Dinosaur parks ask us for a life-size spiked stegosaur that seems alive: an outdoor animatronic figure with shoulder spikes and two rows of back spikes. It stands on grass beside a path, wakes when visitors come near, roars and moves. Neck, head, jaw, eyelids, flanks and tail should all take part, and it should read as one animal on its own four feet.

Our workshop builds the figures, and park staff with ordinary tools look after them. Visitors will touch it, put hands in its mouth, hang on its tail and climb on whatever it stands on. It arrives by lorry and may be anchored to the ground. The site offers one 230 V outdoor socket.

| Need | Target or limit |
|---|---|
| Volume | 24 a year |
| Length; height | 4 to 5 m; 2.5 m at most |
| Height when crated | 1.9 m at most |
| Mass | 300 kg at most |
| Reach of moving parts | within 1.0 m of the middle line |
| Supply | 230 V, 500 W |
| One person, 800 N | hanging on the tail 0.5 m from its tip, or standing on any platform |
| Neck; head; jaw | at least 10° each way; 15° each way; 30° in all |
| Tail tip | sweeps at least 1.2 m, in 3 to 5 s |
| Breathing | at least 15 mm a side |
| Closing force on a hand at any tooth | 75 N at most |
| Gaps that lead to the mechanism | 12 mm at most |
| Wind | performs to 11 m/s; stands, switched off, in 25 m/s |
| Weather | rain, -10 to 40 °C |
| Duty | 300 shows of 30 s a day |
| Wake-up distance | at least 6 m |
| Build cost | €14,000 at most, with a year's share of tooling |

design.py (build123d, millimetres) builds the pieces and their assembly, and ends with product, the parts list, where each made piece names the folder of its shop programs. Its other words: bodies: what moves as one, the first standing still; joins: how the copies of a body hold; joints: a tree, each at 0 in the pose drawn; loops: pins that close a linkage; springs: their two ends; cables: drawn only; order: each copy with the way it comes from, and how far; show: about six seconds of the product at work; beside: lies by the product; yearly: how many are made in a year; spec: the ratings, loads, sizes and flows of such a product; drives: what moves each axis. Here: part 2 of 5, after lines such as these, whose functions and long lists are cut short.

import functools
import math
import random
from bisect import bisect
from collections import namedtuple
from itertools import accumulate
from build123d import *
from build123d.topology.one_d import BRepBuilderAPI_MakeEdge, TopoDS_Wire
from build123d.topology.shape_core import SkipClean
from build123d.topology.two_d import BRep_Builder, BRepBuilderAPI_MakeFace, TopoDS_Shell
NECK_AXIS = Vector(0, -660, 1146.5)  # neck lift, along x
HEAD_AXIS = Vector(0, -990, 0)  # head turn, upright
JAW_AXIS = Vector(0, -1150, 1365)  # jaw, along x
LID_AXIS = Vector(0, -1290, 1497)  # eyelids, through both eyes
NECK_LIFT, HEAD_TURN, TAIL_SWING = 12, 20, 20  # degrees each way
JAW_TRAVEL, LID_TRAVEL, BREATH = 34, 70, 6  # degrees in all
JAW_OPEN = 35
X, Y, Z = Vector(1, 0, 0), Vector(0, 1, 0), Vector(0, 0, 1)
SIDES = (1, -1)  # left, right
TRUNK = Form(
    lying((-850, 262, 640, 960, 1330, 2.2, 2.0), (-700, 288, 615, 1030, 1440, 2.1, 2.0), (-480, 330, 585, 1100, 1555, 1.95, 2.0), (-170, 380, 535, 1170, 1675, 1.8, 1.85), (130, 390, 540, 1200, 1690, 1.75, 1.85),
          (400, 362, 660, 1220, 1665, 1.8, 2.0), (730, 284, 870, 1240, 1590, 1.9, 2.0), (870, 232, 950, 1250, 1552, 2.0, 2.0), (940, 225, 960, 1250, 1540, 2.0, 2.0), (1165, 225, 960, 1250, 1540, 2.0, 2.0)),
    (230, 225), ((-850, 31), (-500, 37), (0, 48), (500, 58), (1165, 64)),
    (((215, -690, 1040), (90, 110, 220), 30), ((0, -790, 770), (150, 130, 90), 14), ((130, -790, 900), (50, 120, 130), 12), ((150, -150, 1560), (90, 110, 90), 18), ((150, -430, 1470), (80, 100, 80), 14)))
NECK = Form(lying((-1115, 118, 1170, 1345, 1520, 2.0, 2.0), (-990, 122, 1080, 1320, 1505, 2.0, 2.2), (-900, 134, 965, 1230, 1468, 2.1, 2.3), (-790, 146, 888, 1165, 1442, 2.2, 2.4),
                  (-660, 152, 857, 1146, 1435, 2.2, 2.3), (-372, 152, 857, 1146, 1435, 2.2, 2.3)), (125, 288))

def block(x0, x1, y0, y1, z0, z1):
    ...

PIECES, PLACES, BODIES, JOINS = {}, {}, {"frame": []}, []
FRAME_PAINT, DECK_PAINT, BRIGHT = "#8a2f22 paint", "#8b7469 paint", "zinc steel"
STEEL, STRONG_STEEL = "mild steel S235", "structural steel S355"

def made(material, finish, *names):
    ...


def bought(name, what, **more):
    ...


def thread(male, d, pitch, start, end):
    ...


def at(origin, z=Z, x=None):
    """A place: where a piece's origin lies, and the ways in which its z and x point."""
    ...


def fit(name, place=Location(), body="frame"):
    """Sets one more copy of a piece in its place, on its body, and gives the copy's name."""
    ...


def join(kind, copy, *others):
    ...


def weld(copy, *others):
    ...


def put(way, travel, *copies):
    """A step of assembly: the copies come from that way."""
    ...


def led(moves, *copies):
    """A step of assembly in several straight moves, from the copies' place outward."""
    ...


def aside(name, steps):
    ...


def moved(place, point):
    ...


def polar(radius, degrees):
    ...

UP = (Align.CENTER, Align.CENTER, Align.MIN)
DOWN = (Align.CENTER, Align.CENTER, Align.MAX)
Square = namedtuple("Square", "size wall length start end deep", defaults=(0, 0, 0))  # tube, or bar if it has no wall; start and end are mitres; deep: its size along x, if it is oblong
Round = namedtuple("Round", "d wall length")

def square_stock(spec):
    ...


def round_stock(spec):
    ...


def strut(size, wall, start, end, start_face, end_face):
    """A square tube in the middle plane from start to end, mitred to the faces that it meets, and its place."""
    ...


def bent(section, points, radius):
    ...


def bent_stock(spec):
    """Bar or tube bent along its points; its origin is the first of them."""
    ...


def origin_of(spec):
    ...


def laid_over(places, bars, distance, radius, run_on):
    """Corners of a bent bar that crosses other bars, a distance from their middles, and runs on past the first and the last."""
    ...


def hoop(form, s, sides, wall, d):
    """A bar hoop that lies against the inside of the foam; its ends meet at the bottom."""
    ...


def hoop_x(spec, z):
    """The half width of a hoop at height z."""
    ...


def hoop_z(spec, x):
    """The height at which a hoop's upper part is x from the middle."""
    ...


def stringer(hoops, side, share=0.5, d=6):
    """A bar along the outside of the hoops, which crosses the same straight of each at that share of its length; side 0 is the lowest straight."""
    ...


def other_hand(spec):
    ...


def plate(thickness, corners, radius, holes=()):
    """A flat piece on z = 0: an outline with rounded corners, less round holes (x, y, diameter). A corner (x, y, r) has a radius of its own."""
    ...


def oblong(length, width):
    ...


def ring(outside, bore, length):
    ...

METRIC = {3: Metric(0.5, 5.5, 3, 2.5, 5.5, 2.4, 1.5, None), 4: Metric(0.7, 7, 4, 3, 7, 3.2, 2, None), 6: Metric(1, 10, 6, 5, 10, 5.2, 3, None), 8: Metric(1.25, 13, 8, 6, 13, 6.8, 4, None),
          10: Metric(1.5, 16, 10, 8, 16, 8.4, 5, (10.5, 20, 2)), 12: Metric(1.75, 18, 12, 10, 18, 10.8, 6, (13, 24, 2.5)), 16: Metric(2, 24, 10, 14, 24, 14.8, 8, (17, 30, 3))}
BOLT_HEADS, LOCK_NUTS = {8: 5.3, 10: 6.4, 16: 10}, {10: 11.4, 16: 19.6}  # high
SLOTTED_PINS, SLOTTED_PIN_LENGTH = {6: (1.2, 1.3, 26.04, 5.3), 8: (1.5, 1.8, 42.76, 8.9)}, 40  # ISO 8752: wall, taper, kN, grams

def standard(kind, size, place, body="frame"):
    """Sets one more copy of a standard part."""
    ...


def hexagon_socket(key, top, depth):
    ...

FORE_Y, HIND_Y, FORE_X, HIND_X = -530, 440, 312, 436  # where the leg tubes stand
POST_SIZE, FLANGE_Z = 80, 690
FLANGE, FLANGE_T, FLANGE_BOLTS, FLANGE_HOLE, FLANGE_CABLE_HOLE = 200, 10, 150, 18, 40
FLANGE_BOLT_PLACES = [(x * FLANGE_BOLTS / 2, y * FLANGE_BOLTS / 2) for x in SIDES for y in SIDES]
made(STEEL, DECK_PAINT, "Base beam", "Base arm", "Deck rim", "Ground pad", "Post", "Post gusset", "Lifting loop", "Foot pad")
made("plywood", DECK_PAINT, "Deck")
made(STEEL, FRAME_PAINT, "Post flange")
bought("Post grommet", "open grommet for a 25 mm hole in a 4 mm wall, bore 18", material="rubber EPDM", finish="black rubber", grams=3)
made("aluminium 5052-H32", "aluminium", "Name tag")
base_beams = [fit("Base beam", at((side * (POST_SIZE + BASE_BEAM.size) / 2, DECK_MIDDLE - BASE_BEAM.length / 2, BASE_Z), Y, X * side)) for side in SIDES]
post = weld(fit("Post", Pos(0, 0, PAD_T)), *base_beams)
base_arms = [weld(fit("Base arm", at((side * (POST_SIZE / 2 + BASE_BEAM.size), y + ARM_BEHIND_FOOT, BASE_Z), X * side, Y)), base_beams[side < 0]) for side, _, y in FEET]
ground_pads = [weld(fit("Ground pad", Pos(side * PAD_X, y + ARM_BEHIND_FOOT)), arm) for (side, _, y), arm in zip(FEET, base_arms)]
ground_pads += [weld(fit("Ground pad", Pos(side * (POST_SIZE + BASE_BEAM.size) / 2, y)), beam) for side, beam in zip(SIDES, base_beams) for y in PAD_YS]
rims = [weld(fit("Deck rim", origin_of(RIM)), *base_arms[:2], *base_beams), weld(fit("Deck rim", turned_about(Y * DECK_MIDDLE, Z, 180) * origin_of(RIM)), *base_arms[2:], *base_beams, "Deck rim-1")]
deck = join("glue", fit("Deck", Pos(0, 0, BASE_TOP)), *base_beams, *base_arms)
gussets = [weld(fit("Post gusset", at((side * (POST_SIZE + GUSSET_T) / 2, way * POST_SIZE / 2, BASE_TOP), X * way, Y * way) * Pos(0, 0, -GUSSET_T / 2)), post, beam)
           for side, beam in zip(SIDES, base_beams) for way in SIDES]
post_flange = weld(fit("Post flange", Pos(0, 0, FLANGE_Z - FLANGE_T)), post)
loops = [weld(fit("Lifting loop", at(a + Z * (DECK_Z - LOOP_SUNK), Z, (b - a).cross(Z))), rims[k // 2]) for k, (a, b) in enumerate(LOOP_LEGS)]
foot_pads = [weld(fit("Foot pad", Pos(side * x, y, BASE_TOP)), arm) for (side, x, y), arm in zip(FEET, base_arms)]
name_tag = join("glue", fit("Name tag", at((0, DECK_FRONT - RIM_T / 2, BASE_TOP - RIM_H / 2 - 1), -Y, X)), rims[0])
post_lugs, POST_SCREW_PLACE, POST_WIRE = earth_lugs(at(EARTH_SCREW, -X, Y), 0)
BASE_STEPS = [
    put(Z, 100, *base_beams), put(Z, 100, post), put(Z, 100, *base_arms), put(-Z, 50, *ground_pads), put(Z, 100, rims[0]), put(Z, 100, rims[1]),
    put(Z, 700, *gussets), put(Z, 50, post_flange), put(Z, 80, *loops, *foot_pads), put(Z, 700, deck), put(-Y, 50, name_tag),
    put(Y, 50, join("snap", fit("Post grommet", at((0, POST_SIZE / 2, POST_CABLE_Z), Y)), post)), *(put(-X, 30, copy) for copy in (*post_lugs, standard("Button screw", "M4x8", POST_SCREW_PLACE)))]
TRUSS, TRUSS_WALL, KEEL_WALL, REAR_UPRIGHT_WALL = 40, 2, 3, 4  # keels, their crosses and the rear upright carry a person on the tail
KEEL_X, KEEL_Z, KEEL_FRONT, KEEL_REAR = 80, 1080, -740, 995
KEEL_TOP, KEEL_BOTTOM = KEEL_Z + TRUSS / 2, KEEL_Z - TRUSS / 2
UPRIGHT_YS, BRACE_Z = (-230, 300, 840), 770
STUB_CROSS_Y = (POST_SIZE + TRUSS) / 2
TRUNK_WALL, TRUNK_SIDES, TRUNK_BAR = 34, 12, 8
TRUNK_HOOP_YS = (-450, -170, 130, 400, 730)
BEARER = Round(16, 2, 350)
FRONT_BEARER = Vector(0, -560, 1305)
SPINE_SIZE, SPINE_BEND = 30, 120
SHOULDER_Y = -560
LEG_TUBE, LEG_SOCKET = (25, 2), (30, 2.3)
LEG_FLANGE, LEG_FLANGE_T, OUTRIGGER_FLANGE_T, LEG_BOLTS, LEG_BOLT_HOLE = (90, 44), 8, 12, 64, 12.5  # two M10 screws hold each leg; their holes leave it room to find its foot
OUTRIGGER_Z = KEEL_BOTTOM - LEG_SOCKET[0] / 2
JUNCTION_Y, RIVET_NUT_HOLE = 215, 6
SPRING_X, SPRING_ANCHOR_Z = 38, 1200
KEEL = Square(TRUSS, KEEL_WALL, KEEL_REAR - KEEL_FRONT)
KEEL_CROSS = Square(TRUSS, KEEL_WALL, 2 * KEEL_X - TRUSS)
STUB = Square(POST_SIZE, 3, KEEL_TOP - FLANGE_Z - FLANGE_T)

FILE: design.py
FRONT_BRACE, FRONT_BRACE_PLACE = strut(TRUSS, TRUSS_WALL, Vector(0, -POST_SIZE / 2, BRACE_Z), Vector(0, UPRIGHT_YS[0], KEEL_BOTTOM), Y, Z)
REAR_BRACE, REAR_BRACE_PLACE = strut(TRUSS, TRUSS_WALL, Vector(0, POST_SIZE / 2, BRACE_Z), Vector(0, UPRIGHT_YS[1], KEEL_BOTTOM), Y, Z)
FORE_OUTRIGGER, HIND_OUTRIGGER = Round(*LEG_SOCKET, 470), Round(*LEG_SOCKET, 630)
SHOULDER_BEAM = Square(TRUSS, TRUSS_WALL, 520)
ANCHOR_BAR = Round(10, 0, 2 * SPRING_X)
TRUNK_HOOPS = [hoop(TRUNK, y, TRUNK_SIDES, TRUNK_WALL, TRUNK_BAR) for y in TRUNK_HOOP_YS]
TRUNK_TIES = [Round(TRUNK_BAR, 0, round(2 * hoop_x(spec, KEEL_TOP + TRUNK_BAR / 2) + 6)) for spec in TRUNK_HOOPS]
TRUNK_STRINGERS = [stringer(TRUNK_HOOPS, side, share) for side, share in ((1, 0.45), (2, 0.5), (4, 0.48))]  # belly, flank, back
# Each spike bearer lies behind its hoop, as high as it will go.
BEARERS = [FRONT_BEARER, *(Vector(0, y + (TRUNK_BAR + BEARER.d) / 2, hoop_z(spec, BEARER.length / 2 - 4)) for y, spec in zip(TRUNK_HOOP_YS, TRUNK_HOOPS))]
SPINE = bent((SPINE_SIZE, SPINE_SIZE, 2), laid_over(BEARERS, [X] * len(BEARERS), (BEARER.d + SPINE_SIZE) / 2, SPINE_BEND, (18, 135)), SPINE_BEND)  # it passes under each bearer


def upright(y):
    """The tube from a keel cross up to the spine's underside."""
    a, b = next(pair for pair in zip(SPINE.points, SPINE.points[1:]) if pair[0].Y < y <= pair[1].Y)
    face = X.cross((b - a).normalized())
    return strut(TRUSS, REAR_UPRIGHT_WALL if y == UPRIGHT_YS[-1] else TRUSS_WALL, Vector(0, y, KEEL_TOP), a + (b - a) * ((y - a.Y) / (b.Y - a.Y)) - Z * (SPINE_SIZE / 2 / face.Z + 0.05), Z, face)


UPRIGHTS, UPRIGHT_PLACES = zip(*map(upright, UPRIGHT_YS))


def keel_holes():
    """In a keel's top: room for the tips of the pillow block's screws, and the seat of the junction box's rivet nut."""
    return [*((NECK_AXIS.Y + way * PILLOW_BOLTS / 2, 13) for way in SIDES), (JUNCTION_Y, RIVET_NUT_HOLE)]


def make_keel():
    with BuildPart() as keel:
        add(square_stock(KEEL))
        for y, d in keel_holes():
            with Locations(at((TRUSS / 2, 0, y - KEEL_FRONT), X)):
                Cylinder(d / 2, 3 * KEEL_WALL, mode=Mode.SUBTRACT)
    return keel.part


def make_keel_cross():
    return square_stock(KEEL_CROSS)


def make_stub():
    return square_stock(STUB)


def make_front_brace():
    return square_stock(FRONT_BRACE)


def make_rear_brace():
    return square_stock(REAR_BRACE)


def make_spine():
    return bent_stock(SPINE)


def make_fore_outrigger():
    return round_stock(FORE_OUTRIGGER)


def make_hind_outrigger():
    return round_stock(HIND_OUTRIGGER)


def make_outrigger_flange():
    return plate(OUTRIGGER_FLANGE_T, oblong(*LEG_FLANGE), 10, [(x * LEG_BOLTS / 2, 0, 10) for x in SIDES])


def make_shoulder_beam():
    return square_stock(SHOULDER_BEAM)


def make_spike_bearer():
    return round_stock(BEARER)


def make_spring_anchor():
    return round_stock(ANCHOR_BAR)


def make_upright_a():
    return square_stock(UPRIGHTS[0])


def make_upright_b():
    return square_stock(UPRIGHTS[1])


def make_upright_c():
    return square_stock(UPRIGHTS[2])


def make_trunk_hoop_a():
    return bent_stock(TRUNK_HOOPS[0])


def make_trunk_hoop_b():
    return bent_stock(TRUNK_HOOPS[1])


def make_trunk_hoop_c():
    return bent_stock(TRUNK_HOOPS[2])


def make_trunk_hoop_d():
    return bent_stock(TRUNK_HOOPS[3])


def make_trunk_hoop_e():
    return bent_stock(TRUNK_HOOPS[4])


def make_trunk_tie_a():
    return round_stock(TRUNK_TIES[0])


def make_trunk_tie_b():
    return round_stock(TRUNK_TIES[1])


def make_trunk_tie_c():
    return round_stock(TRUNK_TIES[2])


def make_trunk_tie_d():
    return round_stock(TRUNK_TIES[3])


def make_trunk_tie_e():
    return round_stock(TRUNK_TIES[4])


def make_left_trunk_stringer_a():
    return bent_stock(TRUNK_STRINGERS[0])


def make_left_trunk_stringer_b():
    return bent_stock(TRUNK_STRINGERS[1])


def make_left_trunk_stringer_c():
    return bent_stock(TRUNK_STRINGERS[2])


def make_right_trunk_stringer_a():
    return bent_stock(other_hand(TRUNK_STRINGERS[0]))


def make_right_trunk_stringer_b():
    return bent_stock(other_hand(TRUNK_STRINGERS[1]))


def make_right_trunk_stringer_c():
    return bent_stock(other_hand(TRUNK_STRINGERS[2]))


def lettered(name, count):
    return [f"{name} {letter}" for letter in "ABCDE"[:count]]


def crosswise(spec, y, z):
    """The place of a straight piece that lies across the figure."""
    return at((-spec.length / 2, y, z), X, Y)


made(STEEL, FRAME_PAINT, "Stub", "Front brace", "Rear brace", "Spine", "Fore outrigger", "Outrigger flange", "Shoulder beam", "Spring anchor", *lettered("Upright", 2),
     *lettered("Trunk hoop", 5), *lettered("Trunk tie", 5), *lettered("Left trunk stringer", 3), *lettered("Right trunk stringer", 3))
made(STRONG_STEEL, FRAME_PAINT, "Keel", "Keel cross", "Upright C", "Spike bearer", "Hind outrigger")
stub_flange = fit("Post flange", Pos(0, 0, FLANGE_Z))
stub = weld(fit("Stub", Pos(0, 0, FLANGE_Z + FLANGE_T)), stub_flange)
stub_crosses = [weld(fit("Keel cross", crosswise(KEEL_CROSS, way * STUB_CROSS_Y, KEEL_Z)), stub) for way in (-1, 1)]
keels = [weld(fit("Keel", at((side * KEEL_X, KEEL_FRONT, KEEL_Z), Y, Z)), *stub_crosses) for side in SIDES]
keel_crosses = [weld(fit("Keel cross", crosswise(KEEL_CROSS, y, KEEL_Z)), *keels) for y in UPRIGHT_YS]
braces = [weld(fit("Front brace", FRONT_BRACE_PLACE), stub, keel_crosses[0]), weld(fit("Rear brace", REAR_BRACE_PLACE), stub, keel_crosses[1])]
outriggers = [weld(fit("Fore outrigger", crosswise(FORE_OUTRIGGER, FORE_Y, OUTRIGGER_Z)), *keels), weld(fit("Hind outrigger", crosswise(HIND_OUTRIGGER, HIND_Y, OUTRIGGER_Z)), *keels)]
HIP_PLACES = {(side, y): at((side * (spec.length / 2 + OUTRIGGER_FLANGE_T), y, OUTRIGGER_Z), X * side, Y) for spec, y in ((FORE_OUTRIGGER, FORE_Y), (HIND_OUTRIGGER, HIND_Y)) for side in SIDES}
outrigger_flanges = [weld(fit("Outrigger flange", place * Pos(0, 0, -OUTRIGGER_FLANGE_T)), outriggers[y == HIND_Y]) for (_, y), place in HIP_PLACES.items()]
shoulder_beam = weld(fit("Shoulder beam", crosswise(SHOULDER_BEAM, SHOULDER_Y, KEEL_TOP + TRUSS / 2)), *keels)
uprights = [weld(fit(name, place), cross) for name, place, cross in zip(lettered("Upright", 3), UPRIGHT_PLACES, keel_crosses)]
spine = weld(fit("Spine", origin_of(SPINE)), *uprights)
bearers = [weld(fit("Spike bearer", crosswise(BEARER, p.Y, p.Z)), spine) for p in BEARERS]
SPRING_ANCHOR = Vector(0, UPRIGHT_YS[0] - (TRUSS + ANCHOR_BAR.d) / 2, SPRING_ANCHOR_Z)
spring_anchor = weld(fit("Spring anchor", crosswise(ANCHOR_BAR, SPRING_ANCHOR.Y, SPRING_ANCHOR.Z)), uprights[0])
trunk_ties = [weld(fit(name, crosswise(spec, y + (TRUNK_BAR if y < UPRIGHT_YS[1] else -TRUNK_BAR), KEEL_TOP + TRUNK_BAR / 2)), *keels) for name, spec, y in zip(lettered("Trunk tie", 5), TRUNK_TIES, TRUNK_HOOP_YS)]
trunk_hoops = [weld(fit(name, origin_of(spec)), tie, bearer) for name, spec, tie, bearer in zip(lettered("Trunk hoop", 5), TRUNK_HOOPS, trunk_ties, bearers[1:])]
trunk_stringers = [weld(fit(name, origin_of(spec)), *trunk_hoops) for name, spec in zip(lettered("Left trunk stringer", 3), TRUNK_STRINGERS)]
trunk_stringers += [weld(fit(name, origin_of(other_hand(spec))), *trunk_hoops) for name, spec in zip(lettered("Right trunk stringer", 3), TRUNK_STRINGERS)]
flange_bolts = [standard("Hexagon bolt", "M16x45", Pos(x, y, FLANGE_Z + FLANGE_T)) for x, y in FLANGE_BOLT_PLACES]
flange_washers = [standard("Washer", "M16", at((x, y, FLANGE_Z - FLANGE_T), -Z)) for x, y in FLANGE_BOLT_PLACES]
flange_nuts = [standard("Lock nut", "M16", at((x, y, FLANGE_Z - FLANGE_T - METRIC[16].washer[2]), -Z, X)) for x, y in FLANGE_BOLT_PLACES]


# ---- Bought drive parts
# Wiper-type worm gear motors with a parking contact: wheel housing across and thick, can across and long, worm's offset, keyed shaft, its reach, circle of the three M6 bosses
Motor = namedtuple("Motor", "wheel thick can long offset shaft reach bosses")
LARGE_MOTOR, MIDDLE_MOTOR, SMALL_MOTOR = Motor(104, 50, 72, 110, 42, 18, 32, 80), Motor(80, 40, 58, 90, 32, 14, 24, 60), Motor(68, 34, 46, 78, 26, 10, 20, 52)
MOTOR_BOSS_ANGLES, MOTOR_THREAD_DEPTH, MOTOR_PLUG = (45, 135, 270), 10, (22, 14, 8)
# In the two large ones the worm wheel sits between the cones of a torque limiter. A shove or a gale turns the crank toward its dead centre and spares the teeth;
# the parking contact is on the output shaft, so home is kept. The show is switched off in wind over 13 m/s.
LIMITER_NUT = (50, 7)  # across flats, high
Key = namedtuple("Key", "size length in_shaft in_hub chamfer")
KEYS = {18: Key(6, 20, 3.5, 2.8, 0.3), 14: Key(5, 12, 3, 2.3, 0.3), 10: Key(3, 10, 1.8, 1.4, 0.2)}  # DIN 6885 B, by the shaft
LID_MOTOR = Motor(37, 24, 34.5, 30.8, 7, 6, 21, 31)  # spur gear motor: its shaft stands off its middle
LID_MOTOR_BOSS, LID_MOTOR_ANGLES, LID_ENCODER, LID_MOTOR_FLAT = (12, 6), (30, 150, 270), 13, (2.5, 12)  # the flat: from the axis, long
RodEnd = namedtuple("RodEnd", "wide eye head ball reach thread neck flats hexagon spacer")
ROD_ENDS = {10: RodEnd(14, 10.5, 26, 19.05, 43, 20, 15, 17, 6.5, (15, 5)), 8: RodEnd(12, 9, 22, 15.88, 36, 16, 12.5, 14, 5, (12, 4)), 3: RodEnd(6, 4.5, 12, 7.94, 21, 10, 6.5, 7, 3, (6, 2))}
Insert = namedtuple("Insert", "bore rim long short seat wide end")  # inner ring: bore, outside, length, its short side; outer ring: ball seat, width; grub screws from the long end
UC205, UC204 = Insert(25, 33.7, 34.1, 14.3, 52, 17, 5), Insert(20, 28.2, 31, 12.7, 47, 17, 4.8)
GRUB, GRUB_TURNS, SHAFT_PLAY, SHAFT_CHAMFER = 6, (30, 150), 0.04, 0.8
PILLOW_HEIGHT, PILLOW_FOOT, PILLOW_BOLTS, PILLOW_BODY = 36.5, (140, 38, 15), 105, (69, 27)  # UCP205
FlangeUnit = namedtuple("FlangeUnit", "insert length thick hub high middle bolts")
UCF205 = FlangeUnit(UC205, 95, 14, 68, 27, 16, [(35 * x, 35 * y) for x in SIDES for y in SIDES])
UCFL204 = FlangeUnit(UC204, 113, 12, 60, 25.5, 15, [(45 * x, 0) for x in SIDES])
BUSHES = {12: (18, 8, 24, 3), 6: (10, 6, 14, 2)}  # flanged sintered bronze: outside, length, flange across and thick
SHOULDER_SCREW = (10, 10, 8, 13, 16, 7)  # ISO 7379: shoulder across and long, thread and its length, head across and high


def motor_bosses(motor):
    if motor is LID_MOTOR:
        return [polar(motor.bosses / 2, angle) - Y * motor.offset for angle in LID_MOTOR_ANGLES]
    return [polar(motor.bosses / 2, angle) for angle in MOTOR_BOSS_ANGLES]


def motor_lead(motor):
    """Where the cable meets a motor: at the plug on its gear cover, or on its encoder."""
    return Vector(0, -motor.offset - 11, -motor.thick - motor.long - 9.5) if motor is LID_MOTOR else Vector(0, 0, -motor.thick - MOTOR_PLUG[2])


def worm_motor(motor):
    """Gear housing, worm barrel and can; the mounting face is z = 0, and the can points along x."""
    with BuildPart() as case:
        Cylinder(motor.wheel / 2, motor.thick, align=DOWN)
        chamfer(case.edges().sort_by(Axis.Z)[0], 6)
        with Locations(at((0, -motor.offset, -motor.can / 2 - 2), X)):
            Cylinder(0.27 * motor.can, motor.wheel)
            with Locations((0, 0, motor.wheel / 2)):
                Cylinder(motor.can / 2, motor.long, align=UP)
                Cylinder(8, motor.long + 6, align=UP)  # rear bearing
        if motor is LARGE_MOTOR:
            with BuildSketch(Plane.XY.offset(-motor.thick)):
                RegularPolygon(LIMITER_NUT[0] / 2, 6, major_radius=False)  # it sets the slipping torque
            extrude(amount=-LIMITER_NUT[1])
        with Locations((0, 0, -motor.thick)):
            Box(*MOTOR_PLUG, align=DOWN)  # keyed four-way plug: motor and parking contact
        Cylinder(motor.shaft / 2 + 0.05, motor.thick - 6, align=DOWN, mode=Mode.SUBTRACT)
        with Locations(*motor_bosses(motor)):
            Cylinder(3, MOTOR_THREAD_DEPTH, align=DOWN, mode=Mode.SUBTRACT)
    return case.part


def motor_shaft(motor):
    key = KEYS[motor.shaft]
    with BuildPart() as shaft:
        with Locations((0, 0, motor.reach)):
            Cylinder(motor.shaft / 2 - 0.01, motor.reach + motor.thick - 6, align=DOWN)  # h7
        chamfer(shaft.edges().group_by(Axis.Z)[-1], 0.5)
        add(block(-key.size / 2, key.size / 2, motor.shaft / 2 - key.in_shaft, motor.shaft, motor.reach - key.length, motor.reach), mode=Mode.SUBTRACT)
    return shaft.part


def make_key(size):
    key = next(key for key in KEYS.values() if key.size == size)
    with BuildPart() as piece:
        Box(key.length, size, size, align=UP)
        chamfer(piece.edges(), key.chamfer)
    return piece.part


def make_neck_motor():
    return worm_motor(LARGE_MOTOR)


def make_neck_motor_shaft():
    return motor_shaft(LARGE_MOTOR)


def make_tail_motor():
    return worm_motor(LARGE_MOTOR)


def make_tail_motor_shaft():
    return motor_shaft(LARGE_MOTOR)


def make_head_motor():
    return worm_motor(MIDDLE_MOTOR)


def make_head_motor_shaft():
    return motor_shaft(MIDDLE_MOTOR)


def make_jaw_motor():
    return worm_motor(SMALL_MOTOR)


def make_jaw_motor_shaft():
    return motor_shaft(SMALL_MOTOR)


def make_breathing_motor():
    return worm_motor(SMALL_MOTOR)


def make_breathing_motor_shaft():
    return motor_shaft(SMALL_MOTOR)


def make_eyelid_motor():
    motor, (boss, boss_high) = LID_MOTOR, LID_MOTOR_BOSS
    end = -motor.thick - motor.long
    with BuildPart() as case:
        with Locations((0, -motor.offset)):
            Cylinder(motor.wheel / 2, 3, align=DOWN)  # front plate
            Cylinder(motor.wheel / 2 - 0.3, motor.thick, align=DOWN)
            with Locations((0, 0, 1 - motor.thick)):
                Cylinder(motor.wheel / 2, 1, align=DOWN)
            with Locations((0, 0, -motor.thick)):
                Cylinder(motor.can / 2, motor.long, align=DOWN)
            with PolarLocations(motor.bosses / 2, 6, 30):
                Cylinder(1.5, 6, mode=Mode.SUBTRACT)
        fillet(case.edges().filter_by(GeomType.CIRCLE).group_by(Axis.Z)[0], 2)
        Cylinder(boss / 2, boss_high, align=UP)
        Cylinder(motor.shaft / 2 + 0.03, 2 * boss_high, mode=Mode.SUBTRACT)
        with Locations((0, -motor.offset, end)):
            Cylinder(5, 2.5, align=DOWN)  # rear bearing
            with GridLocations(22, 0, 2, 1):
                Box(0.5, 3, 6, align=DOWN)  # terminals
            with Locations((0, 0, -2.5)):  # the encoder counts on from the home switch
                Cylinder(motor.can / 2 - 1, 1.6, align=DOWN)
                Cylinder(7, LID_ENCODER - 2.5, align=DOWN)
                with Locations((0, -11)):
                    Box(15, 6, 7, align=DOWN)  # plug for six wires
    return case.part


def make_eyelid_motor_shaft():
    motor = LID_MOTOR
    with BuildPart() as shaft:
        with Locations((0, 0, motor.reach)):
            Cylinder(motor.shaft / 2, motor.reach + LID_MOTOR_BOSS[1] - 0.1, align=DOWN)
        chamfer(shaft.edges().group_by(Axis.Z)[-1], 0.5)
        add(block(-motor.shaft, motor.shaft, LID_MOTOR_FLAT[0], motor.shaft, motor.reach - LID_MOTOR_FLAT[1], motor.reach), mode=Mode.SUBTRACT)
    return shaft.part


def make_rod_end(d):
    """The ball's centre is the origin, its bore lies along y, the shank points down."""
    size = ROD_ENDS[d]
    with BuildPart() as body:
        Cylinder(size.head / 2, size.eye, rotation=(90, 0, 0))
        fillet(body.edges().filter_by(GeomType.CIRCLE), 0.15 * size.eye)
        with Locations((0, 0, -size.reach)):
            Cylinder(size.neck / 2, size.reach - size.ball / 4 - size.head / 4, align=UP)
        with BuildSketch(Plane.XY.offset(-size.reach)):
            RegularPolygon(size.flats / 2, 6, major_radius=False)
        extrude(amount=size.hexagon)
        with Locations((0, 0, -size.reach)):
            Cylinder(d / 2, size.thread, align=UP, mode=Mode.SUBTRACT)
        with Locations(*((0, side * size.eye / 2, 0) for side in SIDES)):
            Cylinder(0.35 * size.ball + 0.15 * size.head, 0.1 * size.eye, rotation=(90, 0, 0), mode=Mode.SUBTRACT)  # the race lies a little below the eye's faces
        Sphere(size.ball / 2 + 0.03, mode=Mode.SUBTRACT)
    return body.part


def make_rod_end_ball(d):
    size = ROD_ENDS[d]
    with BuildPart() as ball:
        Sphere(size.ball / 2)
        Box(size.ball, size.wide, size.ball, mode=Mode.INTERSECT)
        Cylinder(d / 2, size.wide, rotation=(90, 0, 0), mode=Mode.SUBTRACT)
    return ball.part


def make_rod_spacer(d):
    across, high = ROD_ENDS[d].spacer
    return ring(across, d + 0.2, high)


def outer_ring(insert):
    with BuildPart() as piece:
        Sphere(insert.seat / 2)
        Cylinder(insert.seat, insert.wide, mode=Mode.INTERSECT)
        Cylinder(insert.rim / 2 + 0.05, insert.wide, mode=Mode.SUBTRACT)
        with Locations(*((0, 0, side * insert.wide / 2) for side in SIDES)):
            Cylinder(0.2 * insert.rim + 0.3 * insert.seat, 2.4, mode=Mode.SUBTRACT)  # the seals lie a little deep
    return piece.part


def grub_seats(insert):
    """Where an inner ring's two grub screws meet the shaft; z points outward."""
    return [at(polar(insert.bore / 2 - SHAFT_PLAY / 2, turn) + Z * (insert.long - insert.end), polar(1, turn)) for turn in GRUB_TURNS]


def inner_ring(insert):
    with BuildPart() as piece:
        Cylinder(insert.rim / 2, insert.long, align=UP)
        chamfer(piece.edges().filter_by(GeomType.CIRCLE), 0.6)
        Cylinder(insert.bore / 2, 3 * insert.long, mode=Mode.SUBTRACT)
        with Locations(*grub_seats(insert)):
            Cylinder(GRUB / 2, 2 * GRUB, mode=Mode.SUBTRACT)
    return piece.part


def make_pillow_block():
    (length, width, foot), (across, body) = PILLOW_FOOT, PILLOW_BODY
    with BuildPart() as housing:
        with BuildSketch():
            RectangleRounded(length, width, 0.3 * width)
        extrude(amount=foot)
        fillet(housing.edges().group_by(Axis.Z)[-1], 2)
        with BuildSketch(Plane.XZ):
            with Locations((0, PILLOW_HEIGHT)):
                Circle(across / 2)
            Polygon((-0.56 * across, foot / 2), (0.56 * across, foot / 2), (across / 2, PILLOW_HEIGHT), (-across / 2, PILLOW_HEIGHT), align=None)
        extrude(amount=body / 2, both=True)
        with Locations(Pos(0, 0, PILLOW_HEIGHT) * Rot(0, 40, 0)):  # grease nipple
            Cylinder(3.5, across / 2 + 3, align=UP)
            Cylinder(2.2, across / 2 + 7, align=UP)
        with Locations((0, 0, PILLOW_HEIGHT)):
            Sphere(UC205.seat / 2 + 0.2, mode=Mode.SUBTRACT)  # the insert swivels in this seat
            Cylinder(UC205.seat / 2 - 2, 2 * body, rotation=(90, 0, 0), mode=Mode.SUBTRACT)
        with Locations((0, body / 2, PILLOW_HEIGHT)):
            Box(UC205.wide + 0.6, body, UC205.seat + 0.4, mode=Mode.SUBTRACT)  # the insert goes in here, turned on edge
        Box(0.85 * across, width - 14, 0.6 * foot, mode=Mode.SUBTRACT)  # hollow below
        with BuildSketch(), GridLocations(PILLOW_BOLTS, 0, 2, 1):
            SlotOverall(18, 13)
        extrude(amount=foot, mode=Mode.SUBTRACT)
    return housing.part


def make_pillow_block_outer_ring():
    return outer_ring(UC205)


def make_pillow_block_inner_ring():
    return inner_ring(UC205)


def flange_housing(unit, flange, hub_foot, nipple, hollow_back):
    with BuildPart() as housing:
        extrude(flange, amount=unit.thick)
        fillet(housing.edges().group_by(Axis.Z)[-1], 1.5)
        with Locations((0, 0, unit.thick)):
            Cone(hub_foot, 0.46 * unit.hub, unit.high - unit.thick, align=UP)
        with Locations(Pos(0, 0, (unit.thick + unit.high) / 2 + 1) * Rot(0, 0, nipple) * Rot(0, 90, 0)):  # grease nipple
            Cylinder(3.5, unit.hub / 2 + 4, align=UP)
            Cylinder(2.2, unit.hub / 2 + 8, align=UP)
        with Locations((0, 0, unit.middle)):
            Sphere(unit.insert.seat / 2 + 0.05, mode=Mode.SUBTRACT)  # the insert swivels in this seat
        Box(unit.insert.seat + 0.1, unit.insert.wide + 0.6, unit.middle, align=UP, mode=Mode.SUBTRACT)  # the insert goes in here, turned on edge
        Cylinder(hollow_back, 0.7 * unit.thick, mode=Mode.SUBTRACT)
        with Locations(*unit.bolts):
            Cylinder(6, 3 * unit.thick, mode=Mode.SUBTRACT)
    return housing.part


def make_square_bearing():
    return flange_housing(UCF205, RectangleRounded(UCF205.length, UCF205.length, UCF205.length / 2 - UCF205.bolts[0][0]), UCF205.hub / 2 - 0.5, -90, 0.42 * UCF205.length)


def make_square_bearing_outer_ring():
    return outer_ring(UC205)


def make_square_bearing_inner_ring():
    return inner_ring(UC205)


def make_oval_bearing():
    with BuildSketch() as flange:
        Circle(UCFL204.hub / 2)
        with Locations(*UCFL204.bolts):
            Circle(UCFL204.length / 2 - UCFL204.bolts[0][0])
        make_hull()
    return flange_housing(UCFL204, flange.sketch, UCFL204.hub / 2 - 2, -50, 0.43 * UCFL204.hub)


def make_oval_bearing_outer_ring():
    return outer_ring(UC204)


def make_oval_bearing_inner_ring():
    return inner_ring(UC204)


def make_bronze_bush(d):
    outside, length, flange, thick = BUSHES[d]
    with BuildPart() as bush:
        Cylinder(flange / 2, thick, align=UP)
        Cylinder(outside / 2 + 0.018, length - thick, align=DOWN)  # r7, for a bore H7
        Cylinder(d / 2, 2 * length, mode=Mode.SUBTRACT)
    return bush.part


def make_shoulder_screw():
    d, length, screw, screw_length, head, high = SHOULDER_SCREW
    socket = hexagon_socket(5, length + high, 4.2)
    with BuildPart() as piece:
        Cylinder(screw / 2, screw_length, align=DOWN)
        Cylinder(d / 2, length, align=UP)
        with Locations((0, 0, length)):
            Cylinder(head / 2, high, align=UP)
        add(socket, mode=Mode.SUBTRACT)
    return piece.part


for name, motor, what, grams in (
        ("Neck", LARGE_MOTOR, "two-stage worm gear motor 24 V 100 W, 300:1, 10 rpm, 22 N m, with torque limiter set to 40 N m and parking contact", 3900),
        ("Tail", LARGE_MOTOR, "two-stage worm gear motor 24 V 100 W, 400:1, 7.5 rpm, 26 N m, with torque limiter set to 48 N m and parking contact", 3900),
        ("Head", MIDDLE_MOTOR, "worm gear motor 24 V 60 W, 250:1, 12 rpm, 10 N m, with parking contact", 1800),
        ("Jaw", SMALL_MOTOR, "worm gear motor 24 V 40 W, 90:1, 30 rpm, 3.5 N m, with parking contact", 950),
        ("Breathing", SMALL_MOTOR, "worm gear motor 24 V 40 W, 250:1, 12 rpm, 6 N m, with parking contact", 950)):
    bought(f"{name} motor", what, material="aluminium and steel", finish="black paint", grams=grams, threads=[thread(False, 6, 1, p, p - Z * MOTOR_THREAD_DEPTH) for p in motor_bosses(motor)])
    bought(f"{name} motor shaft", what, material="steel", finish="steel", grams=round(motor.shaft ** 2 * (motor.reach + motor.thick) / 175))
# The eyelid motor's face takes screws no more than 3 deep.
bought("Eyelid motor", "gear motor 37 mm, 24 V, 100 rpm, 0.35 N m, encoder", material="steel", finish=BRIGHT, grams=170, threads=[thread(False, 3, 0.5, p, p - Z * 3) for p in motor_bosses(LID_MOTOR)])
bought("Eyelid motor shaft", PIECES["Eyelid motor"]["bought"], material="steel", finish="steel", grams=7)
for d, load, grams, ball in ((10, 14, 55, 17), (8, 10, 33, 10), (3, 2.4, 4.5, 1.5)):
    what, size = f"female rod end M{d}, right-hand, bore {d}, {load} kN", ROD_ENDS[d]
    bought(f"Rod end M{d}", what, material=BRIGHT, finish=BRIGHT, grams=grams, threads=[thread(False, d, METRIC[d].pitch, -Z * size.reach, -Z * (size.reach - size.thread))])
    bought(f"Rod end ball M{d}", what, material="bearing steel", finish="chrome", grams=ball)
    made("stainless steel 303", "stainless steel", f"Rod spacer M{d}")
for name, kind, insert, *grams in (("Pillow block", "pillow block UCP205", UC205, 610, 105, 84), ("Square bearing", "flanged bearing unit UCF205", UC205, 640, 105, 84),
                                   ("Oval bearing", "oval flanged bearing unit UCFL204", UC204, 300, 88, 70)):
    what = f"{kind}, shaft {insert.bore}, its inner ring tapped for two grub screws M{GRUB}"
    bought(name, what, material="cast iron", finish="green paint", grams=grams[0])
    bought(f"{name} outer ring", what, material="bearing steel 100Cr6 with rubber seals", finish="bright steel", grams=grams[1])
    bought(f"{name} inner ring", what, material="bearing steel 100Cr6", finish="bright steel", grams=grams[2],
           threads=[thread(False, GRUB, 1, seat.position, moved(seat, Z * (insert.rim - insert.bore) / 2)) for seat in grub_seats(insert)])
for size, length, *_ in KEYS.values():
    bought(f"Key {size}", f"square-ended parallel key DIN6885 B {size} x {size} x {length}, steel C45", material="steel C45", finish="bright steel", grams=round(size * size * length * 7.85e-3, 2))
for d, (_, _, load, grams) in SLOTTED_PINS.items():
    bought(f"Slotted pin {d}", f"slotted spring pin ISO 8752 {d} x {SLOTTED_PIN_LENGTH}, heavy duty, {load} kN", material="spring steel", finish="oiled spring steel", grams=grams)

for d, (outside, length, flange, thick) in BUSHES.items():
    bought(f"Bronze bush {d}", f"flanged sintered bush {d} x {outside} x {length}, flange {flange} x {thick}", material="sintered bronze SINT-A50, oil-soaked", finish="bronze", grams=11 if d > 6 else 3)
bought("Shoulder screw", "shoulder screw 10 x 10, M8, ISO 7379, 12.9", material="alloy steel 12.9", finish="blackened steel", grams=20, threads=[thread(True, 8, 1.25, (0, 0, 0), (0, 0, -SHOULDER_SCREW[3]))])

# ---- Crank and rocker: each motor turns all round, and the crank's throw sets the axis' travel
# plane: its origin is the rocker's axis, in the outer face of rocker and crank. heading: the rocker's way at mid stroke. hand: the side on which the motor lies. pose: the rocker's angle from mid stroke, as drawn.
# stroke: on which half of its turn the crank is drawn.
Linkage = namedtuple("Linkage", "plane rocker throw rod heading hand pose d motor can stroke", defaults=(1,))
# All screws in cranks, rockers, motors, bearing pads and flank hinges that have no lock nut are set with threadlocker, which is not listed as a join
CRANK_GAP = 6  # between motor plate and crank
CRANKS = {18: (20, 20, 6, 8), 14: (16, 12, 4, 6), 10: (12, 10, 4, 6), 6: (8.5, 6, 3, 6)}  # by the motor's shaft: radius, thickness, set screw and its length
JOINTS, LOOPS, DRIVES = [], [], []


def motor_axis(link):
    return polar(math.sqrt(link.rocker ** 2 - link.throw ** 2), link.heading) + polar(link.rod, link.heading + 90 * link.hand)


def toward_motor(rocker, throw, rod):
    """The angle between a rocker at mid stroke and the line to its motor."""
    return math.degrees(math.atan2(rod, math.sqrt(rocker ** 2 - throw ** 2)))


def rocker_pin(link):
    return polar(link.rocker, link.heading + link.pose)


def crank_angle(link):
    span = rocker_pin(link) - motor_axis(link)
    return math.degrees(math.atan2(span.Y, span.X) - link.hand * link.stroke * math.acos((span.length ** 2 + link.throw ** 2 - link.rod ** 2) / (2 * span.length * link.throw)))


def motor_place(link):
    return link.plane * Pos(motor_axis(link) - Z * link.motor.reach) * Rot(0, 0, link.can)


def motor_holes(link, place):
    """The holes for a motor in a plate that has this place."""
    small, seat = link.motor is LID_MOTOR, place.inverse() * motor_place(link)
    holes = [(Vector(), LID_MOTOR_BOSS[0] + 0.5 if small else link.motor.shaft + 4), *((p, 3.4 if small else 6.6) for p in motor_bosses(link.motor))]
    return [(moved(seat, p).X, moved(seat, p).Y, d) for p, d in holes]


def crank(link):
    """A plate on the motor's key or flat, which lies at +x under a set screw; the rod's pin is screwed in at -x."""
    (radius, thick, screw, _), bore, key = CRANKS[link.motor.shaft], link.motor.shaft / 2, KEYS.get(link.motor.shaft)
    with BuildPart() as piece:
        with BuildSketch():
            SlotCenterPoint((-link.throw / 2, 0), (0, 0), 2 * radius)
            if key:
                Circle(bore, mode=Mode.SUBTRACT)
                Rectangle(bore + key.in_hub, key.size, align=(Align.MIN, Align.CENTER), mode=Mode.SUBTRACT)
            else:
                Circle(bore + 0.05, mode=Mode.SUBTRACT)
                with Locations((LID_MOTOR_FLAT[0] + 0.05, 0)):
                    Rectangle(2, 2 * bore, align=(Align.MIN, Align.CENTER))
            with Locations((-link.throw, 0)):
                Circle(link.d / 2, mode=Mode.SUBTRACT)
        extrude(amount=thick)
        with Locations(at((0, 0, thick / 2), X)):
            Cylinder(screw / 2, radius, align=UP, mode=Mode.SUBTRACT)
    return piece.part


def lever(link, root, width, thick):
    """A rocker that is welded to the side of a square hub."""
    tip = 1.3 * link.d
    return plate(thick, [(root, -width / 2), (link.rocker + tip, -tip, 0.8 * tip), (link.rocker + tip, tip, 0.8 * tip), (root, width / 2)], 1, [(link.rocker, 0, link.d)])


def lever_place(link, thick):
    return link.plane * Rot(0, 0, link.heading + link.pose) * Pos(0, 0, -thick)


def hinge(name, on, moves, point, axis, travel=None):
    JOINTS.append({"name": name, "type": "hinge", "on": on, "moves": moves, "at": list(point), "axis": list(axis), **({"range": list(travel)} if travel else {})})


def push_rod(name, link, plane, start, end, crank_body, rocker_body, *onward):
    """Threaded bar with two rod ends, from the crank's pin to the rocker's, on spacers over that plane. Gives its steps."""
    size, out, d = ROD_ENDS[link.d], Plane(plane).z_dir, link.d
    lift = Z * (size.spacer[1] + size.wide / 2)
    pins = [moved(plane, start + lift), moved(plane, end + lift)]
    way = (pins[1] - pins[0]).normalized()
    length = 10 * round((link.rod - 2 * size.reach + 1.4 * size.thread) / 10)
    bar = standard("Threaded rod", f"M{d}x{length}", at((pins[0] + pins[1]) / 2 + way * length / 2, way), name)
    steps, spacers = [put(out, 20, bar)], []
    for pin, outward, body in zip(pins, (-way, way), (crank_body, rocker_body)):
        place = at(pin, outward, out.cross(outward))
        steps += [put(outward, 40, standard("Jam nut", f"M{d}", at(pin - outward * size.reach, -outward, out.cross(outward)), name)),
                  put(outward, 40, fit(f"Rod end M{d}", place, name), fit(f"Rod end ball M{d}", place, body))]
        spacers.append(fit(f"Rod spacer M{d}", at(pin - out * lift.Z, out), body))
    hinge(name, crank_body, name, pins[0], out)
    LOOPS.append({"between": [name, rocker_body], "at": list(pins[1]), "axis": list(out)})
    return [put(out, 30, *spacers), aside(name, steps), led([out * 30, *onward], f"@{name}")]


def pin_screw(link, plane, point, body, length=None):
    size = ROD_ENDS[link.d]
    return standard("Cap screw", f"M{link.d}x{length or {10: 35, 8: 25, 3: 12}[link.d]}", plane * Pos(point + Z * (size.spacer[1] + size.wide)), body)


def motor_and_crank(name, link, body, plate_t, behind=(), in_front=()):
    """Sets the motor on its plate and the crank on its shaft. Gives their steps; behind and in_front are the ways out through the frame."""
    out, place, turning = Plane(link.plane).z_dir, motor_place(link), f"{name.lower()} crank"
    (_, thick, screw, length), key = CRANKS[link.motor.shaft], KEYS.get(link.motor.shaft)
    arm = link.plane * Pos(motor_axis(link)) * Rot(0, 0, crank_angle(link) + 180)
    case, shaft = fit(f"{name} motor", place, body), fit(f"{name} motor shaft", arm * Pos(0, 0, -link.motor.reach) * Rot(0, 0, -90), turning)
    kind, size = ("Button screw", "M6x12") if key else ("Cap screw", "M3x6")
    steps = [led([-out * (link.motor.reach + 0.5), *behind], case, shaft), led([out * 40, *in_front], *(standard(kind, size, place * Pos(p + Z * plate_t), body) for p in motor_bosses(link.motor)))]
    seat = link.motor.shaft / 2 - key.in_shaft + key.size if key else LID_MOTOR_FLAT[0]
    if key:
        steps.append(led([out * 25, *in_front], fit(f"Key {key.size}", arm * at((seat - key.size, 0, -key.length / 2), X, Z), turning)))
    made("alloy steel 42CrMo4" if key else STEEL, BRIGHT, f"{name} crank")
    hinge(turning, body, turning, place.position, out)
    return [*steps, led([out * 25, *in_front], fit(f"{name} crank", arm * Pos(0, 0, -thick), turning)),
            put(Plane(arm).x_dir, 15, standard("Set screw", f"M{screw}x{length}", arm * at((seat + length, 0, -thick / 2), X), turning))]


def crank_pin(link):
    return motor_axis(link) + polar(link.throw, crank_angle(link))


def rod_and_pins(name, link, rocker_body, *onward):
    turning, out, locked = f"{name.lower()} crank", Plane(link.plane).z_dir, link.motor is LARGE_MOTOR  # the pins of the two heavy rockers have a lock nut
    return [*push_rod(f"{name.lower()} rod", link, link.plane, crank_pin(link), rocker_pin(link), turning, rocker_body, *onward),
            put(out, 40, pin_screw(link, link.plane, crank_pin(link), turning), pin_screw(link, link.plane, rocker_pin(link), rocker_body, 45 if locked else None)),
            *([put(-out, 400, standard("Lock nut", f"M{link.d}", link.plane * at(rocker_pin(link) - Z * LEVER_T, -Z, X), rocker_body))] if locked else [])]


def driven(joint, name, rated, speed):
    DRIVES.append({"joint": joint, "by": [f"{name} motor-1", f"{name} motor shaft-1"], "rated": rated, "peak": 2 * rated, "speed": speed, "brake": False})


# A shaft: diameter, length, grooves (from the first end, across, wide) and cross holes (from the first end, angle, across).
Shaft = namedtuple("Shaft", "d length grooves holes", defaults=((), ()))


def shaft(spec):
    with BuildPart() as piece:
        Cylinder((spec.d - SHAFT_PLAY) / 2, spec.length, align=UP)
        chamfer(piece.edges().filter_by(GeomType.CIRCLE), SHAFT_CHAMFER)
        for z, across, wide in spec.grooves:
            with BuildSketch(Plane.XY.offset(z)):
                Circle(spec.d)
                Circle(across / 2, mode=Mode.SUBTRACT)
            extrude(amount=wide, mode=Mode.SUBTRACT)
        for z, angle, d in spec.holes:
            with Locations(at((0, 0, z), polar(1, angle))):
                Cylinder(d / 2, 2 * spec.d, mode=Mode.SUBTRACT)
    return piece.part


Hub = namedtuple("Hub", "bar bore pin pin_z")  # square bar, reamed for its shaft after welding and pinned across it along y
LARGE_HUB, SMALL_HUB = Hub(Square(40, 0, 112), 25, 8, 98), Hub(Square(35, 0, 50), 20, 6, 40)
TAIL_HUB = Hub(Square(40, 0, 176), 25, 8, 162)  # it reaches nearly from bearing to bearing, so that the shaft hardly bends


def hub(spec):
    with BuildPart() as piece:
        add(square_stock(spec.bar))
        Cylinder(spec.bore / 2, spec.bar.length, align=UP, mode=Mode.SUBTRACT)
        with Locations(at((0, 0, spec.pin_z), Y)):
            Cylinder(spec.pin / 2, spec.bar.size, mode=Mode.SUBTRACT)
    return piece.part


def make_large_hub():
    return hub(LARGE_HUB)


def make_small_hub():
    return hub(SMALL_HUB)


def make_tail_hub():
    return hub(TAIL_HUB)


def hub_pin(spec, place, body, way, *held):
    pin = fit(f"Slotted pin {spec.pin}", place * at((0, SLOTTED_PIN_LENGTH / 2, spec.pin_z), Y), body)
    return put(Plane(place).y_dir * way, SLOTTED_PIN_LENGTH + 5, join("press", pin, *held))


def flange_unit(name, unit, place, plate_t, body, turning, onward):
    """Bolts a flanged bearing unit to a plate, in holes that let it be lined up. Gives its steps; onward: the way out for the bolts."""
    out, seat, length = Plane(place).z_dir, place * Pos(0, 0, unit.middle), 5 * math.ceil((plate_t + unit.thick + METRIC[10].washer[2] + LOCK_NUTS[10]) / 5)
    return [put(out, 40, fit(name, place, body), fit(f"{name} outer ring", seat, body), fit(f"{name} inner ring", seat * Pos(0, 0, -unit.insert.short), turning)),
            led([-out * (length + 2), onward], *(standard("Hexagon bolt", f"M10x{length}", place * at((x, y, -plate_t), -Z, X), body) for x, y in unit.bolts)),
            put(out, 90, *(standard("Washer", "M10", place * Pos(x, y, unit.thick), body) for x, y in unit.bolts)),
            put(out, 90, *(standard("Lock nut", "M10", place * Pos(x, y, unit.thick + METRIC[10].washer[2]), body) for x, y in unit.bolts))]


def grub_screws(name, insert, body):
    """The steps that lock a pair of bearing units to their shaft."""
    seats = [(place * seat * Pos(0, 0, GRUB), Plane(place).z_dir) for place in PLACES[f"{name} inner ring"] for seat in grub_seats(insert)]
    return [led([Plane(seat).z_dir * ((insert.rim - insert.bore) / 2 + 0.2), along * 12], standard("Set screw", f"M{GRUB}x{GRUB}", seat, body)) for seat, along in seats]


# ---- A1, neck lift: a hub between two pillow blocks, its rocker below, two springs that carry most of the weight
BEAM, BEAM_WALL, PLATE_T, LEVER_T = 30, 2, 6, 10
NECK_LINK = Linkage(at(NECK_AXIS + X * (KEEL_X - TRUSS / 2 - LARGE_MOTOR.reach), -X, -Z), 180, 38, 240, 0, -1, 0, 10, LARGE_MOTOR, -90)
NECK_MOTOR_PLATE_PLACE = at((KEEL_X - TRUSS / 2 - PLATE_T, 0, 0), X, Y)
BEARING_PAD, BEARING_PAD_T = (148, 44), NECK_AXIS.Z - PILLOW_HEIGHT - KEEL_TOP
NECK_SHAFT = Shaft(25, 208, holes=((208 / 2 - LARGE_HUB.bar.length / 2 + LARGE_HUB.pin_z, 90, LARGE_HUB.pin),))
NECK_PLATE_TOP, BEARING_PLATE_TOP, NECK_STRUT_Y, NECK_BEAM_END = 1253, 1335, -925, -955
NECK_POST = Square(BEAM, BEAM_WALL, BEARING_PLATE_TOP + BEAM - NECK_AXIS.Z - LARGE_HUB.bar.size / 2)
NECK_BEAM = Square(BEAM, BEAM_WALL, NECK_AXIS.Y - BEAM / 2 - NECK_BEAM_END)
NECK_STRUT = Square(BEAM, BEAM_WALL, BEARING_PLATE_TOP - PLATE_T - NECK_PLATE_TOP)
NECK_ANCHOR = Vector(0, NECK_AXIS.Y + (BEAM + ANCHOR_BAR.d) / 2, 1275)
SPRING_WIRE, SPRING_OUTER, SPRING_COILS, SPRING_FREE = 3.5, 30, 45, 211
SPRING_WAY = (NECK_ANCHOR - SPRING_ANCHOR).normalized()
HOOK_BAR, HOOK_BEND, HOOK_WIDTH, HOOK_LENGTH, HOOK_GAP = 6, 8, 17, 21.5, 9
SPRING_HOOK = bent((HOOK_BAR, 0), [Vector(x * HOOK_WIDTH / 2, 0, z) for x, z in ((-1, 0), (-1, HOOK_LENGTH), (1, HOOK_LENGTH), (1, HOOK_GAP))], HOOK_BEND)
HOOK_REACH = ANCHOR_BAR.d / 2 + HOOK_LENGTH - (HOOK_BAR + SPRING_WIRE) / 2 - 0.05  # from an anchor bar's middle to the wire of the spring's eye
SPRING_ENDS = [(SPRING_ANCHOR + X * side * SPRING_X + SPRING_WAY * HOOK_REACH, NECK_ANCHOR + X * side * SPRING_X - SPRING_WAY * HOOK_REACH) for side in SIDES]
SPRING_FITTED = round((NECK_ANCHOR - SPRING_ANCHOR).length - 2 * HOOK_REACH, 2)
NECK_WALL, NECK_SIDES, LIGHT_BAR, NECK_HOOP_YS, NECK_STRINGER_END = 24, 12, 6, (-826, -750), -900
NECK_HOOPS = [hoop(NECK, y, NECK_SIDES, NECK_WALL, LIGHT_BAR) for y in NECK_HOOP_YS]
NECK_TIE_Z = BEARING_PLATE_TOP + BEAM + LIGHT_BAR / 2
NECK_TIES = [Round(LIGHT_BAR, 0, round(2 * hoop_x(spec, NECK_TIE_Z) + 4)) for spec in NECK_HOOPS]
NECK_STRINGER = stringer([hoop(NECK, NECK_STRINGER_END, NECK_SIDES, NECK_WALL, LIGHT_BAR), *NECK_HOOPS], 2)  # it runs on up the throat

# ---- A2, head turn: an upright shaft in two oval flange units; the rocker lies between them, the motor hangs under the neck plate
HEAD_LINK = Linkage(at(HEAD_AXIS + Z * (NECK_PLATE_TOP - PLATE_T + MIDDLE_MOTOR.reach), Z, X), 80, 28, 150, 90 - toward_motor(80, 28, 150), 1, 0, 8, MIDDLE_MOTOR, -90)
ROCKER_HUB_Z, SKULL_HUB_Z, HEAD_SHAFT_Z = NECK_PLATE_TOP + 3, 1375, 1212
HEAD_SHAFT = Shaft(20, SKULL_HUB_Z + SMALL_HUB.bar.length - HEAD_SHAFT_Z,
                   holes=((ROCKER_HUB_Z + SMALL_HUB.pin_z - HEAD_SHAFT_Z, HEAD_LINK.heading + 90, SMALL_HUB.pin), (SKULL_HUB_Z + SMALL_HUB.pin_z - HEAD_SHAFT_Z, 0, SMALL_HUB.pin)))
NECK_PLATE_PLACE, BEARING_PLATE_PLACE = Pos(HEAD_AXIS + Z * (NECK_PLATE_TOP - PLATE_T)), Pos(HEAD_AXIS + Z * (BEARING_PLATE_TOP - PLATE_T))
OVAL_HOLES = [(0, 0, 35), *((x, y, 11) for x, y in UCFL204.bolts)]


def make_bearing_pad():
    return plate(BEARING_PAD_T, oblong(*BEARING_PAD), 5, [(x * PILLOW_BOLTS / 2, 0, 10) for x in SIDES])


def make_neck_motor_plate():
    holes = motor_holes(NECK_LINK, NECK_MOTOR_PLATE_PLACE)
    y, z, _ = holes[0]
    return plate(PLATE_T, [(y - 58, z - 55, 30), (y + 58, z - 55, 30), (y + 58, KEEL_TOP - 5), (y - 58, KEEL_TOP - 5)], 3, holes)


def make_neck_crank():
    return crank(NECK_LINK)


def make_neck_rocker():
    return lever(NECK_LINK, LARGE_HUB.bar.size / 2, 36, LEVER_T)


def make_neck_shaft():
    return shaft(NECK_SHAFT)


def make_neck_post():
    return square_stock(NECK_POST)


def make_neck_beam():
    return square_stock(NECK_BEAM)


def make_neck_strut():
    return square_stock(NECK_STRUT)


def make_neck_plate():
    back = NECK_AXIS.Y - BEAM / 2 - HEAD_AXIS.Y
    return plate(PLATE_T, [(-60, -32), (60, -32), (60, 20), (42, 60), (42, 205), (14, back, 1), (-14, back, 1), (-42, 205), (-42, 60), (-60, 20)], 15, [*OVAL_HOLES, *motor_holes(HEAD_LINK, NECK_PLATE_PLACE)])


def make_bearing_plate():
    back = NECK_STRUT_Y + 22 - HEAD_AXIS.Y
    return plate(PLATE_T, [(-60, -32), (60, -32), (60, 16), (22, back), (-22, back), (-60, 16)], 12, OVAL_HOLES)


def make_neck_spring():
    return ring(SPRING_OUTER, SPRING_OUTER - 2 * SPRING_WIRE, SPRING_FITTED)


def make_spring_hook():
    return bent_stock(SPRING_HOOK)


def make_left_neck_stringer():
    return bent_stock(NECK_STRINGER)


def make_right_neck_stringer():
    return bent_stock(other_hand(NECK_STRINGER))


def make_neck_hoop_a():
    return bent_stock(NECK_HOOPS[0])


def make_neck_hoop_b():
    return bent_stock(NECK_HOOPS[1])


def make_neck_tie_a():
    return round_stock(NECK_TIES[0])


def make_neck_tie_b():
    return round_stock(NECK_TIES[1])


def make_head_crank():
    return crank(HEAD_LINK)


def make_head_rocker():
    return lever(HEAD_LINK, SMALL_HUB.bar.size / 2, 30, 8)


def make_head_shaft():
    return shaft(HEAD_SHAFT)


made(STEEL, FRAME_PAINT, "Bearing pad", "Neck motor plate", "Large hub", "Small hub", "Neck rocker", "Neck post", "Neck beam", "Neck strut", "Neck plate", "Bearing plate", "Head rocker",
     "Left neck stringer", "Right neck stringer", *lettered("Neck hoop", 2), *lettered("Neck tie", 2))
made(STRONG_STEEL, FRAME_PAINT, "Spring hook")
made("stainless steel 420", "stainless steel", "Neck shaft", "Head shaft", "Tail shaft")  # the tail's from bar that is hardened and tempered to at least 600 MPa
made("stainless steel 304", "stainless steel", "Jaw pin", "Eyelid shaft")
made("spring steel", BRIGHT, "Neck spring")
PILLOW_PLACES = [at((side * KEEL_X, NECK_AXIS.Y, NECK_AXIS.Z - PILLOW_HEIGHT), Z, Y * side) for side in SIDES]
bearing_pads = [weld(fit("Bearing pad", place * Pos(0, 0, -BEARING_PAD_T)), keel) for place, keel in zip(PILLOW_PLACES, keels)]
neck_motor_plate = weld(fit("Neck motor plate", NECK_MOTOR_PLATE_PLACE), keels[0])
pillow_blocks = [(fit("Pillow block", place), fit("Pillow block outer ring", seat := place * Pos(0, 0, PILLOW_HEIGHT) * Rot(90, 0, 0)), fit("Pillow block inner ring", seat * Pos(0, 0, -UC205.short), "neck"))
                 for place in PILLOW_PLACES]
PILLOW_BOLT_PLACES = [place * Pos(x * PILLOW_BOLTS / 2, 0, PILLOW_FOOT[2]) for place in PILLOW_PLACES for x in SIDES]
PILLOW_STEPS = [put(Z, 80, *pillow_blocks[0]), put(Z, 80, *pillow_blocks[1]), put(Z, 60, *(standard("Washer", "M10", place) for place in PILLOW_BOLT_PLACES)),
                put(Z, 80, *(standard("Cap screw", "M10x30", place * Pos(0, 0, METRIC[10].washer[2])) for place in PILLOW_BOLT_PLACES))]

NECK_HUB_PLACE = at(NECK_AXIS + X * LARGE_HUB.bar.length / 2, -X, Z)
neck_hub = fit("Large hub", NECK_HUB_PLACE, "neck")
neck_rocker = weld(fit("Neck rocker", lever_place(NECK_LINK, LEVER_T), "neck"), neck_hub)
neck_post = weld(fit("Neck post", Pos(NECK_AXIS + Z * LARGE_HUB.bar.size / 2), "neck"), neck_hub)
neck_plate = weld(fit("Neck plate", NECK_PLATE_PLACE, "neck"), neck_post)
neck_strut = weld(fit("Neck strut", Pos(0, NECK_STRUT_Y, NECK_PLATE_TOP), "neck"), neck_plate)
bearing_plate = weld(fit("Bearing plate", BEARING_PLATE_PLACE, "neck"), neck_strut)
neck_beam = weld(fit("Neck beam", at((0, NECK_BEAM_END, BEARING_PLATE_TOP + BEAM / 2), Y, X), "neck"), neck_post, bearing_plate)
neck_anchor = weld(fit("Spring anchor", crosswise(ANCHOR_BAR, NECK_ANCHOR.Y, NECK_ANCHOR.Z), "neck"), neck_post)
neck_ties = [weld(fit(name, crosswise(spec, y + LIGHT_BAR, NECK_TIE_Z), "neck"), neck_beam) for name, spec, y in zip(lettered("Neck tie", 2), NECK_TIES, NECK_HOOP_YS)]
neck_hoops = [weld(fit(name, origin_of(spec), "neck"), tie) for name, spec, tie in zip(lettered("Neck hoop", 2), NECK_HOOPS, neck_ties)]
neck_stringers = [weld(fit(name, origin_of(spec), "neck"), *neck_hoops) for name, spec in (("Left neck stringer", NECK_STRINGER), ("Right neck stringer", other_hand(NECK_STRINGER)))]
ROCKER_HUB_PLACE = Pos(HEAD_AXIS + Z * ROCKER_HUB_Z) * Rot(0, 0, HEAD_LINK.heading)
rocker_hub = fit("Small hub", ROCKER_HUB_PLACE, "head")
head_rocker = weld(fit("Head rocker", lever_place(HEAD_LINK, 8), "head"), rocker_hub)
lower_steps = flange_unit("Oval bearing", UCFL204, at(NECK_PLATE_PLACE.position, -Z, X), PLATE_T, "neck", "head", -Y * 150)
upper_steps = flange_unit("Oval bearing", UCFL204, at(HEAD_AXIS + Z * BEARING_PLATE_TOP, Z, -X), PLATE_T, "neck", "head", -Y * 150)
head_shaft = fit("Head shaft", Pos(HEAD_AXIS + Z * HEAD_SHAFT_Z), "head")
neck_shaft = fit("Neck shaft", at(NECK_AXIS + X * NECK_SHAFT.length / 2, -X, Z), "neck")
frame_hooks, neck_hooks = ([weld(fit("Spring hook", at(anchor + X * side * SPRING_X + way * ANCHOR_BAR.d / 2, way, X * side) * origin_of(SPRING_HOOK), body), bar) for side in SIDES]
                           for anchor, way, body, bar in ((SPRING_ANCHOR, SPRING_WAY, "frame", spring_anchor), (NECK_ANCHOR, -SPRING_WAY, "neck", neck_anchor)))
springs = [fit("Neck spring", at(start, SPRING_WAY, X.cross(SPRING_WAY))) for start, _ in SPRING_ENDS]
hinge("neck lift", "frame", "neck", NECK_AXIS, -X, (-NECK_LIFT, NECK_LIFT))
hinge("head turn", "neck", "head", HEAD_AXIS + Z * BEARING_PLATE_TOP, Z, (-HEAD_TURN, HEAD_TURN))
driven("neck lift", "Neck", 90, 8)
driven("head turn", "Head", 25, 16)
NECK_STEPS = [
    aside("neck frame", [
        put(Z, 50, neck_hub), put(-Z, 50, neck_rocker), put(Z, 50, neck_post), put(-Y, 50, neck_plate), put(Z, 50, neck_strut), put(Z, 50, bearing_plate), put(Z, 50, neck_beam), put(Y, 50, neck_anchor), put(Y, 30, *neck_hooks),
        *(step for tie, bar in zip(neck_ties[::-1], neck_hoops[::-1]) for step in (put(Z, 50, tie), put(-Y, 350, bar))), put(X, 80, neck_stringers[0]), put(-X, 80, neck_stringers[1]),
        *lower_steps, *upper_steps, aside("head rocker", [put(Z, 50, rocker_hub), put(X, 50, head_rocker)]), put(-Y, 150, "@head rocker"),
        put(Z, 230, head_shaft), hub_pin(SMALL_HUB, ROCKER_HUB_PLACE, "head", -1, rocker_hub, head_shaft), *grub_screws("Oval bearing", UC204, "head"),
        *motor_and_crank("Head", HEAD_LINK, "neck", PLATE_T, (-Z * 40, -Y * 350), (Y * 40, X * 300)), *rod_and_pins("Head", HEAD_LINK, "head", (rocker_pin(HEAD_LINK) - crank_pin(HEAD_LINK)) * 2)]),
    *motor_and_crank("Neck", NECK_LINK, "frame", PLATE_T, (-Z * 60, -Y * 600), (-Z * 60, -Y * 600)),
    put(-Y, 250, "@neck frame"), put(X, 230, neck_shaft), hub_pin(LARGE_HUB, NECK_HUB_PLACE, "neck", 1, neck_hub, neck_shaft), *grub_screws("Pillow block", UC205, "neck"),
    *rod_and_pins("Neck", NECK_LINK, "neck", -Y * 58, -X * 500), put(X, 400, springs[0]), put(-X, 400, springs[1])]

# ---- Skull, A3 jaw and A4 eyelids: two side plates carry both motors, the jaw's pin and the lids' shaft
SKULL_X, SKULL_T, SKULL_BACK, SKULL_BACK_T = 52, 4, -1098, 8
SKULL_OUTSIDE = SKULL_X + SKULL_T
SKULL_ARM = Square(BEAM, BEAM_WALL, HEAD_AXIS.Y - SMALL_HUB.bar.size / 2 - SKULL_BACK)
SKULL_ARM_Z, SKULL_TOP = 1405, 1556
SKULL_OUTLINE = [(SKULL_BACK - SKULL_BACK_T, 1384), (-1130, 1342, 14), (-1172, 1342, 14), (-1192, 1408), (-1330, 1414), (-1330, 1470), (-1305, 1520), (-1185, SKULL_TOP), (SKULL_BACK - SKULL_BACK_T, SKULL_TOP)]
JAW_X, JAW_T, JAW_BAR_Z, JAW_ARM = SKULL_OUTSIDE + CRANK_GAP, 10, -17, 150
JAW_LINK = Linkage(at(JAW_AXIS + X * (JAW_X + JAW_T), X, Y), 72, 21.2, 118, 121 - toward_motor(72, 21.2, 118), 1, JAW_TRAVEL / 2, 8, SMALL_MOTOR, 222)
LID_LINK = Linkage(at(LID_AXIS - X * (SKULL_X + LID_MOTOR.reach), -X, -Y), 20, 12, 140, 166 - toward_motor(20, 12, 140), 1, LID_TRAVEL / 2, 3, LID_MOTOR, 0)
LEFT_SKULL_PLACE, RIGHT_SKULL_PLACE = at((SKULL_X, 0, 0), X, Y), at((-SKULL_OUTSIDE, 0, 0), X, Y)
JAW_PLACE = Pos(JAW_AXIS) * Rot(JAW_OPEN, 0, 0)
EYE_X, EYE_D, EYE_STEM, EYE_SEAT = 101, 30, (4, 28), 24
LID_GAP, LID_T, LID_SPAN, LID_OPEN, LID_HUB = 1, 1.6, 90, 38, (10, 76)  # the open lid's edge stands LID_OPEN above the line of sight
JAW_PIN = Shaft(12, 156, tuple((156 / 2 + way * (JAW_X + JAW_T + 0.8) - 0.65, 10, 1.3) for way in (-1, 1)))
LID_SHAFT = Shaft(6, 168, tuple((168 / 2 + way * (SKULL_OUTSIDE + BUSHES[6][3] + 0.6) - 0.45, 5, 0.9) for way in (-1, 1)))
SNOUT_BAR = bent((LIGHT_BAR, 0), [Vector(side * x, y, 1428) for side in SIDES for x, y in ((SKULL_OUTSIDE + 3, -1280), (SKULL_OUTSIDE + 3, -1362), (26, -1418))[::side]], 15)
SKULL_ARCH = bent((LIGHT_BAR, 0), [Vector(side * x, SKULL_BACK - 22, z) for side in SIDES for x, z in ((118, 1370), (110, 1485), (75, SKULL_TOP + LIGHT_BAR / 2))[::side]], 30)
JAW_BAR = bent((10, 0), [Vector(side * x, y, JAW_BAR_Z) for side in SIDES for x, y in ((JAW_X - 5, -116), (JAW_X - 5, -190), (25, -266))[::side]], 20)
JAW_TIE, JAW_TIE_Y = Round(12, 0, 2 * JAW_X), -102  # it passes the rocker's torque to the other cheek
